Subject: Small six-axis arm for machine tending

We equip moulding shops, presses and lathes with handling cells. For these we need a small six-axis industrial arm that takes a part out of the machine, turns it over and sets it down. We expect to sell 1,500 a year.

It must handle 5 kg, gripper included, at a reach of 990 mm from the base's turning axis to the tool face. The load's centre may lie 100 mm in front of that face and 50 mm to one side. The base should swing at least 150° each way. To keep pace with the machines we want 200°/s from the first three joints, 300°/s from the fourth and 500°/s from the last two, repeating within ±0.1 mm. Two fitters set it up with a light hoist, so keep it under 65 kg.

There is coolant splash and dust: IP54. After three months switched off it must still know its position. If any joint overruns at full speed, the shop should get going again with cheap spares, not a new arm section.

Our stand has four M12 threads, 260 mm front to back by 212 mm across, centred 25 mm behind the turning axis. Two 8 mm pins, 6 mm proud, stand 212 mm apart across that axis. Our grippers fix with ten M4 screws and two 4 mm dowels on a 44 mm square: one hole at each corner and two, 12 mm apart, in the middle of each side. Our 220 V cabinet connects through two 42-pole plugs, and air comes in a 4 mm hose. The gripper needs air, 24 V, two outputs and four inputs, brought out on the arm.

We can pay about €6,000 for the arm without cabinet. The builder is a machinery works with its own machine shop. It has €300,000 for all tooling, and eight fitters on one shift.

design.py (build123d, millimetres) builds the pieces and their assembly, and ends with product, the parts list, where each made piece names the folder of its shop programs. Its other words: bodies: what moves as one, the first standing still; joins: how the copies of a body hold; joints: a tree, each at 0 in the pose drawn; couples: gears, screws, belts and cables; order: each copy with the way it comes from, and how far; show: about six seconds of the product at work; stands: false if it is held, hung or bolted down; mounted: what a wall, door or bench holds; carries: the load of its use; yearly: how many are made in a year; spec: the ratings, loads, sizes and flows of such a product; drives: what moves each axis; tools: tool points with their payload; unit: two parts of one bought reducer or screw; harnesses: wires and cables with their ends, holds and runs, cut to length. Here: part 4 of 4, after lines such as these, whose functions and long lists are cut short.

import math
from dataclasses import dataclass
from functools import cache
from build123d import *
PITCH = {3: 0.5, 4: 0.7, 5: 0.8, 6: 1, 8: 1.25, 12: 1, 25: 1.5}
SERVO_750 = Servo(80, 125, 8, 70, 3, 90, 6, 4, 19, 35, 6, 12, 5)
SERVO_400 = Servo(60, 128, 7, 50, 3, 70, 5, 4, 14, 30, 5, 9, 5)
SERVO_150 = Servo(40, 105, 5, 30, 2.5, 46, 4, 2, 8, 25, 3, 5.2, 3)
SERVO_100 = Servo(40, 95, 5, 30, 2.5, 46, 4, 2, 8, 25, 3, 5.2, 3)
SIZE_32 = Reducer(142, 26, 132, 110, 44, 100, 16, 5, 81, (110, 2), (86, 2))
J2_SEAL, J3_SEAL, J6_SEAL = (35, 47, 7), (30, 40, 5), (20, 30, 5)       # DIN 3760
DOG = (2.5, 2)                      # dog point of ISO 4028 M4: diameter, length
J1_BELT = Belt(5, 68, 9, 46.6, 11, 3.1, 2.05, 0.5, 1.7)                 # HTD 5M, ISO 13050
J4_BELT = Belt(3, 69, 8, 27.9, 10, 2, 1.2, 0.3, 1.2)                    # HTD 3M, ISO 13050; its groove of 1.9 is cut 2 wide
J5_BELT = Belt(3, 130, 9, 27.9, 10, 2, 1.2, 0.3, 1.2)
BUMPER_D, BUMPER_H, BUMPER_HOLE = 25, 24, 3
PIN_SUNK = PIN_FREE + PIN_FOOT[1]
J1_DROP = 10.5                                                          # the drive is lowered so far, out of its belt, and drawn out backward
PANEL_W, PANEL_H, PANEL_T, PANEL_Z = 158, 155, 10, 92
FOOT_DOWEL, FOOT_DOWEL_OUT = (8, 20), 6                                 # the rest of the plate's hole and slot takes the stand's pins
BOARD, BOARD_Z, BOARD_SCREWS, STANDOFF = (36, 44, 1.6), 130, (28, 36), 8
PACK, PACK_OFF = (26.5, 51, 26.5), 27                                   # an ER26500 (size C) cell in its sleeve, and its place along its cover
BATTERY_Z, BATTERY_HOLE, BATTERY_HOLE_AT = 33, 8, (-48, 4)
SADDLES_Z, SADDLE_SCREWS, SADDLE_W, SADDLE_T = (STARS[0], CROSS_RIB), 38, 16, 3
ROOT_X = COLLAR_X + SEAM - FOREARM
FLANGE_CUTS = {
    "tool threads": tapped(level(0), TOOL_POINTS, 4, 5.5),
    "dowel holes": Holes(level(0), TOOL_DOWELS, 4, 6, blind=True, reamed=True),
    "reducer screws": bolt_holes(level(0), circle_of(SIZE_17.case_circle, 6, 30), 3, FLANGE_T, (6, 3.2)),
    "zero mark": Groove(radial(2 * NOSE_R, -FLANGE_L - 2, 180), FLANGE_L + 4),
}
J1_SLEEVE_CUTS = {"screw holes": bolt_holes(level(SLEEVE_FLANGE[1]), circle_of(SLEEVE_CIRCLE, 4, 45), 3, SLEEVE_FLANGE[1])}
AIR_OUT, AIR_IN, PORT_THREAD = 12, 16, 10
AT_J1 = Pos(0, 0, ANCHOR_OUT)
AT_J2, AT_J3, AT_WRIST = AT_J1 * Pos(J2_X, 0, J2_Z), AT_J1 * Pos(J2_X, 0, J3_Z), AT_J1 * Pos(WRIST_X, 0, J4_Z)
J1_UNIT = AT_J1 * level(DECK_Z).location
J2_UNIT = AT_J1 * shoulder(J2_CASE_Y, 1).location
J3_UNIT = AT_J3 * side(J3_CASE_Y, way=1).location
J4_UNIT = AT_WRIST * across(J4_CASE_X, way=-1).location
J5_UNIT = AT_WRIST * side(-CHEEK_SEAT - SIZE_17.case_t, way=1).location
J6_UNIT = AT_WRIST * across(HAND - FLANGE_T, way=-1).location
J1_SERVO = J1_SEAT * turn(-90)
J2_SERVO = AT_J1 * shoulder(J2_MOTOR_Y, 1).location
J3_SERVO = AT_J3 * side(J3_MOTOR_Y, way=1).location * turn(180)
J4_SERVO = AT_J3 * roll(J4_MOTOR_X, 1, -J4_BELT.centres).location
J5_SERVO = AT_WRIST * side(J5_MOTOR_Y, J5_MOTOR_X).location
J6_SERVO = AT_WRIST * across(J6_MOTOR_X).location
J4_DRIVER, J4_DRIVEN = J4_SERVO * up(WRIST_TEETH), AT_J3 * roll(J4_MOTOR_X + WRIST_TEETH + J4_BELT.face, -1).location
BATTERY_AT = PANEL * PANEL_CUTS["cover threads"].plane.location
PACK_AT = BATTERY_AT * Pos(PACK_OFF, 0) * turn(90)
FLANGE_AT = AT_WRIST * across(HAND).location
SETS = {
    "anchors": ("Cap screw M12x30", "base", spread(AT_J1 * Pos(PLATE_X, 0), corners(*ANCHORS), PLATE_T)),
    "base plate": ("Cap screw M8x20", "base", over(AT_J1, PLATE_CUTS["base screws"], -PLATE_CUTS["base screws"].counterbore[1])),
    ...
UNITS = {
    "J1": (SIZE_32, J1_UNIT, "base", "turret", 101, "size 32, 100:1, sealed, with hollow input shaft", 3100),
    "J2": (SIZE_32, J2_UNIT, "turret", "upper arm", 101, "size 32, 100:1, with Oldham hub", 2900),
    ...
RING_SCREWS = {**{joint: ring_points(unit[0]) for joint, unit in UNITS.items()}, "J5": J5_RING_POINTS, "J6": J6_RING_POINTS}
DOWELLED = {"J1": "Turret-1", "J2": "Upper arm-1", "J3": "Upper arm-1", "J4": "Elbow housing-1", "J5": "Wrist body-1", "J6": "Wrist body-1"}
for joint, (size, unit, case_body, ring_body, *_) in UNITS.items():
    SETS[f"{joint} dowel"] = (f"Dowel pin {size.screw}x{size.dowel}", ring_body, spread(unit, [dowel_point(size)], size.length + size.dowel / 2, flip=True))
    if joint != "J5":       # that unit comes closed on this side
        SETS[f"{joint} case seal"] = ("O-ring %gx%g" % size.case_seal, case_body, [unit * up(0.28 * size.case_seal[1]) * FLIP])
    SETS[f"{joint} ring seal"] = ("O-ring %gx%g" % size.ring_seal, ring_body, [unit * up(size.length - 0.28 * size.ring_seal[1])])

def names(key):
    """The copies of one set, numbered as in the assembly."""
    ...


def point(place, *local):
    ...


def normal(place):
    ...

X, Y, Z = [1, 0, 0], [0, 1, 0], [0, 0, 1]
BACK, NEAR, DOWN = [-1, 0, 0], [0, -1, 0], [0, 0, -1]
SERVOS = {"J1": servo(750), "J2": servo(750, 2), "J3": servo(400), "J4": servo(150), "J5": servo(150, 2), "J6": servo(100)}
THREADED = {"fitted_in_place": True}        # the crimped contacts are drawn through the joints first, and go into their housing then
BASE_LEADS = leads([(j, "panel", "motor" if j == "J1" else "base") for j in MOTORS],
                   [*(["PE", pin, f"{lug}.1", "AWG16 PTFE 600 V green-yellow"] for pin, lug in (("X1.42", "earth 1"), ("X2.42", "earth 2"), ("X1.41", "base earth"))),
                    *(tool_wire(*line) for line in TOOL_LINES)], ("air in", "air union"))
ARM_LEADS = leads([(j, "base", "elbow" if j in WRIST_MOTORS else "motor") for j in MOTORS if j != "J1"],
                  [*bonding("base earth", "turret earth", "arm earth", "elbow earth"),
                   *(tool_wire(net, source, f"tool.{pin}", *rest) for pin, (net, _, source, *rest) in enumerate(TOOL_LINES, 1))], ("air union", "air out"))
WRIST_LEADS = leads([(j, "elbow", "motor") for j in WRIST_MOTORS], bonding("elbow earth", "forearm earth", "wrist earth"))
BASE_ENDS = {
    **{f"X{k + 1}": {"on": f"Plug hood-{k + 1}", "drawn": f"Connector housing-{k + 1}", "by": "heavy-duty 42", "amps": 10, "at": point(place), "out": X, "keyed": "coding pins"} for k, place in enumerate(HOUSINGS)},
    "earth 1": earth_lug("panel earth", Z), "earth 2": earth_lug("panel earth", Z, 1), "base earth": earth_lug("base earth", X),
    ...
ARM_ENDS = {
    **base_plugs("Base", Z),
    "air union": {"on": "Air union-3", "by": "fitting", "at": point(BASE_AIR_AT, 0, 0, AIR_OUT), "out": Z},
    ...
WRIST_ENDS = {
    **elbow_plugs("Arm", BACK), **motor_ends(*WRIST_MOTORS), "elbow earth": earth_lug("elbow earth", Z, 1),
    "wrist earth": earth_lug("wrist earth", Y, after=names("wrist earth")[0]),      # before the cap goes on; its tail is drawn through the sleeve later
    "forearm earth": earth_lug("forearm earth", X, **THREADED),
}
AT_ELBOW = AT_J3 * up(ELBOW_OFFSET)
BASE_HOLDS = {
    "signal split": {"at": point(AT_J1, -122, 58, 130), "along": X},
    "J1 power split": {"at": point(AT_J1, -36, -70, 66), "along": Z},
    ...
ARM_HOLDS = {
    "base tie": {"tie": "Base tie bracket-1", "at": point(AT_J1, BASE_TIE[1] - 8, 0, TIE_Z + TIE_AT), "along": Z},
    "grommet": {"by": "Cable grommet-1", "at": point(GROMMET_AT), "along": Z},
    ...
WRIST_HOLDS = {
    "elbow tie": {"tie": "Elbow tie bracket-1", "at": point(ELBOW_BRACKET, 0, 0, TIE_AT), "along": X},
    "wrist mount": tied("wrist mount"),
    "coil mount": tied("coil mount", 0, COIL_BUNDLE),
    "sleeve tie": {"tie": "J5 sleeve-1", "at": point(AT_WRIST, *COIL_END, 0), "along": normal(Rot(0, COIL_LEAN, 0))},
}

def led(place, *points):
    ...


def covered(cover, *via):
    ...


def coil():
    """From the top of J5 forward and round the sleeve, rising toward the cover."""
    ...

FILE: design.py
# A wave of slack on each side of the J1 motor lets the panel come 160 off with all its wires on, and that motor come out before it is unplugged.
BASE_RUNS = [
    ["X1", 55, "earth 1"], ["X2", 55, "earth 2"],
    covered("ties", "X1", 295, *led(AT_J1, (-122, -58, 138), (-95, -58, 85), (-66, -60, 28)), "J1 power split", 65, "power mount"),
    covered("ties", "X2", 80, "signal split", 215, *led(AT_J1, (-95, 58, 85), (-66, 60, 26)), "J1 encoder split", 65, "signal mount"),
    ["backup", 75, *led(AT_J1, (-146, 25, 136)), "signal split"],
    ["air in", 95, *led(AT_J1, (-148, 18, 106), (-144, 46, 122)), "signal split"],
    ["power mount", 85, *led(AT_J1, (40, -84, 106)), "base earth"],
    covered("braid", "J1 power split", 160, *led(AT_J1, (-42, -36, 136)), "J1 power"),
    covered("braid", "J1 encoder split", 160, *led(AT_J1, (-42, 36, 136)), "J1 encoder"),
    ["power mount", 150, *led(AT_J1, (28, -68, 78), (48, -46, 52)), "lower power"],
    ["power mount", 140, *led(AT_J1, (28, -74, 80), (48, -60, 58)), "upper power"],
    ["signal mount", 150, *led(AT_J1, (28, 68, 76), (48, 44, 50)), "lower encoder"],
    ["signal mount", 140, *led(AT_J1, (28, 72, 76), (50, 56, 52)), "upper encoder"],
    ["signal mount", 115, *led(AT_J1, (22, 80, 80), (40, 74, 54)), "air union"],
]
# Through J1 and J4 the wires lie loose for 210 along the axis, so that each twists by itself: 850 degrees a metre at most, of the 900 that the pairs bear.
# In the turret's open pocket they are in a closed sleeve, which is potted round them in the grommet, at the fork and in the gland,
# as is the upper arm's bonding where it leaves the conduit; the compound is not drawn
ARM_RUNS = [
    ["lower power", 110, *led(AT_J1, (60, -16, 152)), "base tie"], ["upper power", 125, *led(AT_J1, (58, -24, 156)), "base tie"],
    ["lower encoder", 110, *led(AT_J1, (60, 16, 152)), "base tie"], ["upper encoder", 125, *led(AT_J1, (58, 24, 156)), "base tie"],
    ["air union", 135, *led(AT_J1, (52, 32, 160)), "base tie"],
    ["base earth", 160, *led(AT_J1, (36, 76, 132), (46, 30, 164)), "base tie"],
    ["base tie", 376, *led(AT_J1, (68, 0, 62), (42, 0, 29), (11, 0, 56), (3, 0, 165)), "grommet"],
    covered("sleeve", "grommet", 10, "turret split", 100, *led(AT_J1, (-18, 12, 314)), "turret gland"),
    covered("sleeve", "turret split", 90, *led(AT_J1, (0, 10, 330)), "turret mount"),
    covered("sleeve", "turret mount", 84, *led(AT_J1, (66, 10, 354), (72, -14, 358)), "J2 power"),
    covered("sleeve", "turret mount", 74, *led(AT_J1, (56, 8, 354), (58, -14, 358)), "J2 encoder"),
    ["turret mount", 46, "turret earth"],
    covered("conduit 16", "turret gland", 425, *led(AT_J2, (-100, 155, -84), (-75, 190, -5), (-15, 168, 85)), "saddle 1", SADDLES_Z[1] - SADDLES_Z[0], "saddle 2",
            450, *led(AT_J3, (0, 180, -110), (-15, 228, 20), (-40, 180, 108)), "elbow gland"),
    ["saddle 1", 56, "arm earth"],
    ["elbow gland", 24.2, "elbow split"],
    ["elbow split", 48, "elbow earth"],
    ["elbow split", 105, *led(AT_ELBOW, (-22, 30, 4), (0, 30, 24)), "wrist power"],
    ["elbow split", 100, *led(AT_ELBOW, (-26, 30, -4), (-2, 28, 10)), "wrist encoder"],
    ["elbow split", 185, *led(AT_ELBOW, (-30, 20, -20), (-8, -15, -34), (-25, -52, -36)), "air out"],
    ["elbow split", 155, *led(AT_ELBOW, (-34, 22, -22), (-20, -5, -38), (-40, -27, -38)), "tool"],
    covered("braid", "elbow split", 216, *led(AT_J3, (-32, 26, 104), (-3, 45, 72), (-4, 45, 50), (-4, 35, 38), (-5, 15, 36)), "J3 power"),
    covered("braid", "elbow split", 236, *led(AT_J3, (-28, 22, 108), (3, 45, 74), (4, 45, 50), (4, 35, 38), (5, 15, 36)), "J3 encoder"),
    ["elbow split", 100, *led(AT_ELBOW, (-50, 20, -14), (-58, -4, -14)), "J4 power"],
    ["elbow split", 95, *led(AT_ELBOW, (-52, 20, -17), (-60, -4, -17)), "J4 encoder"],
]
# Across J5 the J6 leads are bent, not twisted: their turn and a quarter round the sleeve closes to radius 23 and opens to 38, like a clock spring.
WRIST_RUNS = [
    ["elbow earth", 58, *led(AT_ELBOW, (-70, 10, -12)), "elbow tie"],
    ["wrist power", 90, *led(AT_ELBOW, (-76, 17, 23)), "elbow tie"],
    ["wrist encoder", 85, *led(AT_ELBOW, (-76, 18, 12)), "elbow tie"],
    ["elbow tie", 342, *led(AT_WRIST, (ROOT_X, 0, 0), (-224, 0, 0), (-196, 32, 0), (-168, 63, 0)), "wrist mount"],
    ["wrist mount", 85, *led(AT_WRIST, (-105, 58, 8), (-95, 36, 8)), "J5 power"],
    ["wrist mount", 92, *led(AT_WRIST, (-105, 58, -8), (-95, 36, -8)), "J5 encoder"],
    ["wrist mount", 62, *led(AT_WRIST, (-110, 62, -11)), "forearm earth"],
    covered("braid", "wrist mount", 90, "coil mount", 281, *coil(), "sleeve tie"),
    ["sleeve tie", 72, *led(AT_WRIST, (9, 77, -11), (-3, 64, -2)), "J6 power"],
    ["sleeve tie", 73, *led(AT_WRIST, (9, 76, -12), (0, 60, -10)), "J6 encoder"],
    ["sleeve tie", 145, *led(AT_WRIST, (9, 77, -11), (-7, 60, -4), (-10, 34, 0), (-22, 26, 0), (-31, 12, 0)), "wrist earth"],
]
CELL_Z = 9.5        # the leads leave the cell's sleeve so far from the panel
CELL_PLUG = {"on": "Connector panel-1", "by": "JST SM 2", "at": point(BATTERY_AT, -24, 0, CELL_Z - 3), "row": Z}


def battery_wires(a, b):
    return [["VBAT", f"{a}.1", f"{b}.1", "AWG26 red", 0.001], ["GND", f"{a}.2", f"{b}.2", "AWG26 black", 0.001]]


HARNESSES = [
    {"name": "Base", "after": names("elbow bracket")[-1], "ends": BASE_ENDS, "holds": BASE_HOLDS, "runs": BASE_RUNS, **BASE_LEADS},
    {"name": "Arm", "after": names("elbow bracket")[-1], "ends": ARM_ENDS, "holds": ARM_HOLDS, "runs": ARM_RUNS, **ARM_LEADS},
    {"name": "Wrist", "after": names("elbow bracket")[-1], "ends": WRIST_ENDS, "holds": WRIST_HOLDS, "runs": WRIST_RUNS, **WRIST_LEADS},
    {"name": "Battery lead", "after": names("board")[-1],
     "ends": {"socket": {**CELL_PLUG, "out": Y, "mates": "Cell lead.plug", **THREADED}, "board": {"board": "Battery board-1", "ref": "J1"}},
     "runs": [covered("sleeve", "socket", 175, *led(BATTERY_AT, (*BATTERY_HOLE_AT, 0), (*BATTERY_HOLE_AT, -PANEL_T)), *led(AT_J1, (-160, 30, 52), (-156, -8, 85)), "board")],
     "wires": battery_wires("socket", "board")},
    {"name": "Cell lead", "after": "Battery pack-1",
     "ends": {"cell": {"on": "Battery pack-1", "by": "lead", "at": point(PACK_AT, 0, PACK[1] / 2, CELL_Z), "out": Y, "row": Z, "pitch": 1.5}, "plug": {**CELL_PLUG, "out": NEAR, "mates": "Battery lead.socket"}},
     "runs": [["cell", 16, "plug"]], "wires": battery_wires("cell", "plug")},
]


# ================================================================ the product
RED, BLACK = "#e8283c paint", "black paint"
A356, AL, S235, DC01 = "aluminium A356", "aluminium 6061-T6", "mild steel S235", "steel DC01"
MADE = {
    (A356, BLACK): ["Base"],        # all six castings are heat treated to T6 before milling, which has no step of its own
    (A356, RED): ["Turret", "Upper arm", "Elbow housing", "Forearm", "Wrist body"],
    (S235, BLACK): ["Base plate", "Cable cap"],
    (S235, RED): ["Stop pin"],
    (AL, BLACK): ["Connector panel"],
    (S235, "zinc steel"): ["Base motor plate", "Wrist motor plate"],
    (DC01, "zinc steel"): ["Base tie bracket", "Elbow tie bracket", "Plug plate", "Base plug plate"],
    ("steel C45", "steel"): ["J2 adapter", "J3 adapter", "J6 adapter"],
    (AL, RED): ["Tool flange"],
    (AL, "aluminium"): ["Support hub", "J1 motor pulley", "J1 input pulley", "Wrist motor pulley", "J4 input pulley", "J5 input pulley"],
    ("aluminium 5052-H32", "aluminium"): ["Type plate"],
    ("acetal (POM)", "black plastic"): ["J1 sleeve", "J4 sleeve", "J5 sleeve"],
    ("PC-ABS V0", "black plastic"): ["Shoulder cover", "Elbow motor cover", "Elbow cover", "Forearm cover", "Hub cover", "Battery cover"],
    ("PC-ABS V0", "#e8283c plastic"): ["Wrist cap"],
    ("PA6", "black plastic"): ["Cable saddle"],
    ("rubber NBR", "#dfa055 plastic"): ["Bumper"],
    ("foam", "black rubber"): ["Panel gasket", "Elbow gasket", "Elbow motor gasket", "Forearm gasket", "Wrist gasket", "Battery gasket", "Battery pad"],      # closed-cell EPDM, self-adhesive on one side
    ("FR4", "green plastic"): ["Battery board"],
}
PIECES = {name: {"folder": name.lower().replace(" ", "_"), "material": material, "finish": finish} for (material, finish), group in MADE.items() for name in group}


def threads(points, d, z0, z1, male=False):
    return [{"male": male, "d": d, "pitch": PITCH[d], "from": [u, v, z0], "to": [u, v, z1]} for u, v in points]


def bought(name, material, finish, grams, **more):
    return {"bought": name, "material": material, "finish": finish, "grams": grams, **more}


for watts, s, torque, grams in ((750, SERVO_750, 2.39, 2900), (400, SERVO_400, 1.27, 1600), (150, SERVO_150, 0.48, 800), (100, SERVO_100, 0.32, 650)):
    sold_as = f"AC servo motor 220 V {watts} W, {torque} N m, {s.frame} mm frame, IP65, with keyed and tapped shaft, 24 V brake and 17-bit multi-turn encoder"
    PIECES[f"Servo {watts} W"] = bought(sold_as, "aluminium", BLACK, round(0.75 * grams))
    PIECES[f"Servo {watts} W rotor"] = bought(sold_as, "steel", "steel", round(0.25 * grams), threads=threads([(0, 0)], s.end_screw, s.shaft_l, s.shaft_l - 2 * s.end_screw - 1))
for joint, (size, _, _, _, _, model, grams) in UNITS.items():
    sold_as = f"hat-type strain wave reducer {model}, with crossed roller output bearing, drilled and tapped to order"
    PIECES[f"{joint} flexspline"] = bought(sold_as, "steel", "steel", round(0.43 * grams))
    PIECES[f"{joint} circular spline"] = bought(sold_as, "steel", "steel", round(0.42 * grams), threads=threads(RING_SCREWS[joint], size.screw, size.length, size.length - 3 * size.screw))
    PIECES[f"{joint} wave generator"] = bought(sold_as, "steel", "steel", round(0.15 * grams))
PIECES["J1 circular spline"]["threads"] += threads(J1_SLEEVE_CUTS["screw holes"].points, 3, SIZE_32.length, SIZE_32.length - 4.5)
PIECES["J6 flexspline"]["threads"] = threads(FLANGE_CUTS["reducer screws"].points, 3, 0, 10)
for joint, size in (("J2", J2_SEAL), ("J3", J3_SEAL), ("J6", J6_SEAL)):
    PIECES[f"{joint} lip seal"] = bought("shaft seal DIN 3760 A %dx%dx%d FKM" % size, "rubber FKM", "black rubber", round(size[1] * size[2] / 35))
for joint, belt in (("J1", J1_BELT), ("J4", J4_BELT), ("J5", J5_BELT)):
    PIECES[f"{joint} belt"] = bought(f"timing belt HTD {belt.pitch * belt.teeth}-{belt.pitch}M-{belt.width}", "rubber CR", "black rubber", round(belt.teeth * belt.pitch ** 2 / 130))
STANDARDS = {"Cap": "ISO4762", "Button": "ISO7380", "Set": "ISO4026", "Nut": "ISO4035", "Washer": "ISO7089", "O-ring": "ORING", "Dowel": "ISO2338"}
for piece, _, _ in SETS.values():
    if piece.split()[0] in STANDARDS:
        PIECES[piece] = {"bought": f"{STANDARDS[piece.split()[0]]} {piece.split()[-1]}", "finish": "black rubber" if "O-ring" in piece else "zinc steel"}
PIECES["Cap screw M12x30"].update(hosted=True, finish="blackened steel")        # their threads are in the user's stand, which is left out
ON_AXIS = [(0, 0)]
CONNECTOR = "heavy-duty connector set 10B, 42 poles 250 V 10 A: bulkhead housing with two levers, and hood with gland"
PIECES.update({
    "Support bearing inner ring": bought("ball bearing 6810-2RS 50x65x7", "steel", "steel", 20),
    "Support bearing outer ring": bought("ball bearing 6810-2RS 50x65x7", "steel", "steel", 32),
    "Connector housing": bought(CONNECTOR, "aluminium", BLACK, 190),
    "Plug hood": bought(CONNECTOR, "aluminium", BLACK, 220),
    "Housing gasket": bought("flange gasket for a size 10B bulkhead housing", "rubber NBR", "black rubber", 2),
    "Conduit gland": bought("conduit gland M25x1.5, with sealing ring", "PA6", "black plastic", 16, threads=threads(ON_AXIS, 25, 0, -9, male=True)),
    "Bore cap": bought("rubber-covered bore sealing cap VK 40x7", "rubber NBR", "black rubber", 10),      # 0.3 over size; its steel core is not drawn
    "Cable grommet": bought("split cable grommet for a 30 mm hole and a 14 mm bundle", "rubber EPDM", "black rubber", 6),
    "Dog screw M4x8": bought("socket set screw with dog point ISO 4028 M4x8", "steel", "zinc steel", 0.5, threads=threads(ON_AXIS, 4, 0, DOG[1] - 8, male=True)),
    "Tool socket": bought("panel socket M12 A-coded, 8 poles, IP67, with sealing ring", "brass", "nickel", 16, threads=threads(ON_AXIS, 12, 0, -PORT_THREAD, male=True)),
    "Air union": bought("push-in bulkhead union M12x1 for 4 mm tube, with sealing ring", "brass", "nickel", 14, threads=threads(ON_AXIS, 12, 0, -PORT_THREAD, male=True)),
    "Battery pack": bought("encoder battery ER26500 3.6 V 8.5 Ah, primary, in a PVC sleeve with fuse and leads", "PVC", "blue plastic", 55),
    "Standoff": bought("hex standoff M3x8 male-female", "brass", "nickel", 1.5, threads=threads(ON_AXIS, 3, 0, -6, male=True) + threads(ON_AXIS, 3, STANDOFF, 2)),
    "Tie mount": bought("screw-on cable tie mount M3", "PA6", "white plastic", 1),
    "Drive rivet": bought("round head grooved pin ISO 8746 2.5x4", "steel", "steel", 0.3),
})


def ones(*pieces):
    return [piece if piece[-2] == "-" else f"{piece}-1" for piece in pieces]


BODIES = {
    "base": ones("Base"),
    "J1 rotor": ones("Servo 750 W rotor", "J1 motor pulley"),
    "J1 input": ones("J1 wave generator", "J1 input pulley"),
    "turret": ones("Turret", "J1 sleeve", "Cable cap", "Cable grommet", "Shoulder cover", "Servo 750 W-2", "J2 lip seal", "Conduit gland"),
    "J2 rotor": ones("Servo 750 W rotor-2", "J2 adapter", "J2 wave generator"),
    "upper arm": ones("Upper arm", "Hub cover", "Cable saddle", "Cable saddle-2"),
    "elbow": ones("Elbow housing", "Elbow motor cover", "Elbow motor gasket", "Elbow gasket", "Elbow cover", "Elbow tie bracket", "Servo 400 W", "J3 lip seal", "Servo 150 W",
                  "Wrist motor plate", "J4 belt", "Conduit gland-2", "Air union-2", "Tool socket", "Plug plate"),
    "J3 rotor": ones("Servo 400 W rotor", "J3 adapter", "J3 wave generator"),
    "J4 rotor": ones("Servo 150 W rotor", "Wrist motor pulley"),
    "J4 input": ones("J4 wave generator", "J4 input pulley"),
    "forearm": ones("Forearm", "J4 sleeve", "Forearm gasket", "Forearm gasket-2", "Forearm cover", "Forearm cover-2", "Servo 150 W-2", "Wrist motor plate-2",
                    "J5 belt", "Support hub", "Support bearing inner ring"),
    "J5 rotor": ones("Servo 150 W rotor-2", "Wrist motor pulley-2"),
    "J5 input": ones("J5 wave generator", "J5 input pulley"),
    "wrist": ones("Wrist body", "Wrist cap", "Wrist gasket", "Servo 100 W", "J6 lip seal", "J5 sleeve", "Support bearing outer ring"),
    "J6 rotor": ones("Servo 100 W rotor", "J6 adapter", "J6 wave generator"),
    "flange": ones("Tool flange"),
}
for joint, (_, _, case_body, ring_body, *_) in UNITS.items():
    BODIES[case_body].append(f"{joint} flexspline-1")
    BODIES[ring_body].append(f"{joint} circular spline-1")
for key, (_, body, _) in SETS.items():
    BODIES[body] += names(key)


def hinge(name, on, moves, place, axis, limits=None):
    return {"name": name, "type": "hinge", "on": on, "moves": moves, "at": point(place), "axis": axis, **({"range": limits} if limits else {})}


def put(pieces, way=None, travel=60, **path):
    listed = [pieces] if isinstance(pieces, str) else pieces
    return {"put": [p if p[0] == "@" else ones(p)[0] for p in listed], **({"from": way, "travel": travel} if way else path)}


TRAVELS = {"Bumper": BUMPER_H + 3, "Stop pin": PIN_SUNK + 1, "Dowel pin %dx%d" % FOOT_DOWEL: FOOT_DOWEL[1]}


def fit(*keys, clear=1):
    """Each set goes in along its own axis."""
    steps = []
    for key in keys:
        piece, _, places = SETS[key]
        ways = {}
        for name, place in zip(names(key), places):
            ways.setdefault(tuple(normal(place)), []).append(name)
        travel = int(piece.split("x")[-1]) + clear if " screw " in piece else TRAVELS.get(piece, 10)
        steps += [{"put": group, "from": list(way), "travel": travel} for way, group in ways.items()]
    return steps


def aside(name, steps, *way, **path):
    return [{"group": name, "steps": steps}, put("@" + name, *way, **path)]


# Each sealed cover and its gasket, by the set of its screws
SEALED = {"panel": ones("Connector panel", "Panel gasket"), "battery cover": ones("Battery cover", "Battery gasket"), "J3 cover": ones("Elbow motor cover", "Elbow motor gasket"),
          "elbow cover": ones("Elbow cover", "Elbow gasket"), "near cover": ones("Forearm cover", "Forearm gasket"), "far cover": ones("Forearm cover-2", "Forearm gasket-2"),
          "cap": ones("Wrist cap", "Wrist gasket")}


def sealed(key, way, travel=60, more=()):
    """The self-adhesive gasket is stuck into its cover, and the two go on together."""
    cover, gasket = SEALED[key]
    return [*aside(key, [put(cover), put(gasket, [-v for v in way]), *more], way, travel), *fit(key)]


def reducer(joint):
    return [put([f"{joint} flexspline", f"{joint} circular spline", f"{joint} wave generator"]), *fit(*(k for k in (f"{joint} case seal", f"{joint} ring seal") if k in SETS))]


def belt_drive(joint, plate, wheel, shaft_way, *way, **path):
    """The endless belt is slipped over the open end of each pulley while the plate is loose; "wound" is the nearest word."""
    steps = [put(SERVOS[joint]), put(plate, shaft_way), *fit(f"{joint} servo"), put(wheel, shaft_way), *fit(f"{joint} driver", clear=20)]
    return [*aside(f"{joint} drive", steps, *way, **path), {"put": [f"{joint} belt-1"], "in_place": "wound"}, *fit(f"{joint} washers", f"{joint} plate")]


def direct_reducer(joint, shaft_way, travel):
    return aside(f"{joint} reducer", [*reducer(joint), put(f"{joint} adapter", [-v for v in shaft_way]), *fit(f"{joint} wave")], shaft_way, travel)


def direct_motor(joint, shaft_way, travel):
    """At J2 and J3 it goes on first, so that its shaft centres the adapter in the seal. To change it, the screw in its shaft is reached behind the bore cap or the tool flange."""
    return [put(SERVOS[joint], [-v for v in shaft_way], travel), *fit(f"{joint} servo")]


WRIST_ORDER = [
    put("Wrist body"), *fit("J5 dowel", "J6 dowel", "sleeve pin"), put("J6 lip seal", X), *direct_reducer("J6", X, 40), *fit("J6 ring"), *direct_motor("J6", X, 130), *fit("J6 shaft"),
    put("Tool flange", X), *fit("flange", "wrist earth"), *sealed("cap", BACK),
]
FOREARM_ORDER = [       # the J5 pulley's set screws are started aside, and tightened once it is on its shaft
    put("Forearm"), put("J4 sleeve", BACK), *fit("wrist mount", "wrist mount screw", "coil mount", "coil mount screw", "forearm earth"),
    *aside("wrist", WRIST_ORDER, X, 120),
    *aside("J5 reducer", [*reducer("J5"), *aside("J5 pulley", [put("J5 input pulley"), *fit("J5 driven", clear=20)], NEAR, 30)], NEAR, 60), *fit("J5 case"), *fit("J5 ring", clear=110),
    put("J5 sleeve", Y), put(["Support bearing outer ring", "Support bearing inner ring"], Y), put("Support hub", Y), *fit("hub"),
    *belt_drive("J5", "Wrist motor plate-2", "Wrist motor pulley-2", NEAR, NEAR, 130),
    *aside("J4 reducer", [*reducer("J4"), put("J4 input pulley", BACK), *fit("J4 driven")], BACK, 80), *fit("J4 case"),
]
ELBOW_ORDER = [
    put("Elbow housing"), *fit("J4 dowel"), put("J3 lip seal", Y), put("Conduit gland-2", Y), *fit("valve plugs", "elbow earth"),
    *direct_motor("J3", Y, 180), *direct_reducer("J3", Y, 60), *fit("J3 case", "J3 shaft"),
]
PANEL_ORDER = [
    put("Air union", BACK), put(["Housing gasket", "Housing gasket-2"], BACK),
    put(["Connector housing", "Plug hood"], BACK), put(["Connector housing-2", "Plug hood-2"], BACK), *fit("housings", "panel earth", "standoffs"),
    put("Battery board", X), *fit("board"),
]
ORDER = [
    put("Base"), put("Type plate", NEAR, 10), *fit("rivets", "J1 pin", "J1 pin screw", "J1 bumper"),
    put(names("base mounts"), DOWN, 120), *fit("base mount screws", "base earth", clear=110), *fit("foot dowels"),
    *aside("J1 reducer", [*reducer("J1"), put("J1 input pulley", DOWN), *fit("J1 driven"), put("J1 sleeve", Z, 100), *fit("J1 sleeve")], Z, 120), *fit("J1 case"),
    *belt_drive("J1", "Base motor plate", "J1 motor pulley", Z, path=[[0, 0, -J1_DROP], [-160, 0, 0]]), put("Base tie bracket", DOWN, 120),
    *aside("base plugs", [put("Base plug plate"), put("Air union-3", Z), *fit("base air nut")], path=[[0, 0, -20], [-20, 0, 0], [0, 0, -100]]), *fit("base bracket"),
    *aside("turret", [put("Turret"), *fit("J1 dowel")], Z), *aside("cable cap", [put("Cable cap"), *fit("cable cap seal")], path=[[0, 0, 4], [0, -190, 0]]),
    {"put": names("J1 ring"), "path": [[0, 0, 31], [0, -190, 0]]}, put(["J2 lip seal", "Conduit gland"], Y), *fit("J2 mount", "J2 mount screw", "turret earth"),
    *direct_motor("J2", Y, 100), *direct_reducer("J2", Y, 60), *fit("J2 case", "J2 shaft"),
    *aside("upper arm", [put("Upper arm"), *fit("J2 dowel", "J3 dowel")], Y),
    *fit("J2 ring", "bore caps", "J2 pin", "J2 pin screw", "J3 pins", "J3 pin screws", "arm bumpers", "arm earth"), put("Hub cover", Y), *fit("hub cover"),
    *aside("elbow", ELBOW_ORDER, NEAR, 60), *fit("J3 ring"),
    *aside("forearm", FOREARM_ORDER, X, 80), *fit("J4 ring"),
    *belt_drive("J4", "Wrist motor plate", "Wrist motor pulley", X, BACK, 130), put("Elbow tie bracket", BACK, 80), put("Plug plate", BACK, 80), *fit("elbow bracket"),
    *sealed("panel", BACK, more=PANEL_ORDER),
    put("Cable grommet", path=[[0, 0, 15], [0, -150, 0]]), put(["Cable saddle", "Cable saddle-2"], Y), *fit("saddles"),
    put("Shoulder cover", NEAR, 120), *fit("J2 cover"), *sealed("J3 cover", NEAR, 140),
    *sealed("elbow cover", BACK, more=[put(["Air union-2", "Tool socket"], BACK), *fit("port nuts")]),
    *sealed("near cover", NEAR), *sealed("far cover", Y),
    put("Battery pad", BACK, 120), put("Battery pack", BACK, 120), *sealed("battery cover", BACK, 120),
    put("Base plate", DOWN), *fit("base plate"),
    *({"put": names("anchors")[k:k + 2], "path": [[0, 0, 30], [0, way * 120, 0]]} for k, way in ((0, 1), (2, -1))),
]

# The ranges are the controller's. The bumpers meet at J1 +-170.2, J2 -100.1 and 82.8, and J3 -66.9 and 96.9; 2 to 3 degrees on, the lugs bear on the pins.
# The fork would reach the shoulder at J3 -88.9, or from -81 with J4 turned across; in a crash the bending pin halts it at about -79.
# rated and peak N m at the joint: the lesser of the reducer's rating and motor x ratio x 0.75; degrees a second
# The sealed hollow shafts of J1 and J4 take 0.85 and 0.25 N m from their motors, and 0.87 of the rest reaches the joint.
# J1's peak is less than its 433: the amplifier holds that motor to 1.6 times its rated torque, to spare the belt.
DRIVES = {"J1": (135, 263, 237), "J2": (178, 433, 267), "J3": (77, 178, 370), "J4": (16, 56, 337), "J5": (18, 44, 600), "J6": (12, 36, 588)}
BELTS = {"J1": ("J1 input pulley-1", "J1 motor pulley-1"), "J4": ("J4 input pulley-1", "Wrist motor pulley-1"), "J5": ("J5 input pulley-1", "Wrist motor pulley-2")}

product = {
    "name": "Six-axis industrial robot arm, 5 kg, 990 mm reach",
    "yearly": 1500,
    "pieces": PIECES,
    "bodies": BODIES,
    # Screws of drives, links and stops go in with thread locker, and the valve holes' plugs and the base plate's screws with thread sealant; these are not listed
    "joins": [
        ["J2 lip seal-1", "Turret-1", "press"], ["J3 lip seal-1", "Elbow housing-1", "press"], ["J6 lip seal-1", "Wrist body-1", "press"],
        ["J4 sleeve-1", "Forearm-1", "press"], ["J5 sleeve-1", "Wrist body-1", "press"], [*names("sleeve pin"), "Wrist body-1", "press"],
        ["Cable grommet-1", "Cable cap-1", "press"],
        *([*names(f"{joint} dowel"), link, "press"] for joint, link in DOWELLED.items()),
        ["Support bearing outer ring-1", "Wrist body-1", "press"],
        *([cap, "Upper arm-1", "press"] for cap in names("bore caps")),
        *([bumper, post, "glue"] for bumper, post in zip(names("J1 bumper") + names("arm bumpers"), names("J1 pin") + names("J2 pin") + names("J3 pins"))),
        ["Base plate-1", "Base-1", "glue"],                 # a bead of non-setting flange sealant; the screws carry the load
        ["Battery pad-1", "Connector panel-1", "glue"], *([gasket, cover, "glue"] for cover, gasket in SEALED.values()),        # self-adhesive
        *([pin, "Base-1", "press"] for pin in names("rivets") + names("foot dowels")),
    ],

    "joints": [
        hinge("J1", "base", "turret", J1_UNIT, Z, [-170, 170]),
        hinge("J2", "turret", "upper arm", J2_UNIT, NEAR, [-98, 80]),
        hinge("J3", "upper arm", "elbow", J3_UNIT, NEAR, [-65, 95]),
        hinge("J4", "elbow", "forearm", J4_UNIT, X, [-180, 180]),
        hinge("J5", "forearm", "wrist", AT_WRIST, NEAR, [-120, 120]),
        hinge("J6", "wrist", "flange", J6_UNIT, X, [-360, 360]),
        hinge("J1 input", "base", "J1 input", J1_UNIT, Z), hinge("J1 rotor", "base", "J1 rotor", J1_SERVO, Z),
        hinge("J2 rotor", "turret", "J2 rotor", J2_SERVO, NEAR), hinge("J3 rotor", "elbow", "J3 rotor", J3_SERVO, NEAR),
        hinge("J4 input", "elbow", "J4 input", J4_DRIVEN, X), hinge("J4 rotor", "elbow", "J4 rotor", J4_SERVO, X),
        hinge("J5 input", "forearm", "J5 input", J5_UNIT, NEAR), hinge("J5 rotor", "forearm", "J5 rotor", J5_SERVO, NEAR),
        hinge("J6 rotor", "wrist", "J6 rotor", J6_SERVO, X),
    ],
    "couples": [
        *({"follows": f"{j} input" if j in BELTS else f"{j} rotor", "drive": j, "ratio": unit[4], "unit": True,
           "between": [f"{j} wave generator-1", f"{j} circular spline-1" if unit[4] > 0 else f"{j} flexspline-1"]} for j, unit in UNITS.items()),
        *({"follows": f"{j} rotor", "drive": f"{j} input", "between": [driver, driven], "belt": f"{j} belt-1"} for j, (driven, driver) in BELTS.items()),
    ],
    "drives": [{"joint": j, "by": SERVOS[j], "rated": rated, "peak": peak, "speed": speed, "brake": True} for j, (rated, peak, speed) in DRIVES.items()],
    "tools": [{"on": "Tool flange-1", "at": point(FLANGE_AT), "payload_kg": 5}],
    "harnesses": HARNESSES,
    "order": ORDER,
    "show": [
        {"move": {"J1": -55, "J2": -40, "J3": 10, "J5": -60}, "seconds": 1.2},
        {"move": {"J2": -55, "J3": 5, "J5": -40, "J6": 90}, "seconds": 0.7},
        {"move": {"J2": 15, "J3": 10, "J5": -70}, "seconds": 1},
        {"move": {"J1": 120, "J2": -15, "J3": 30, "J4": 90, "J5": 70, "J6": -180}, "seconds": 1.5},
        {"move": {"J2": -45, "J3": -20, "J4": 0, "J5": -25}, "seconds": 1},
        {"move": {"J1": 0, "J2": 0, "J3": 0, "J5": 0, "J6": 0}, "seconds": 1.3},
    ],
    "stands": False,
    "mounted": ["Base plate-1", *names("anchors")],
    "carries": [{"on": ["Tool flange-1"], "newtons": 50}],
    "spec": {"grams": 53000, "volts": 220, "watts": 2250, "ip": 54},
}
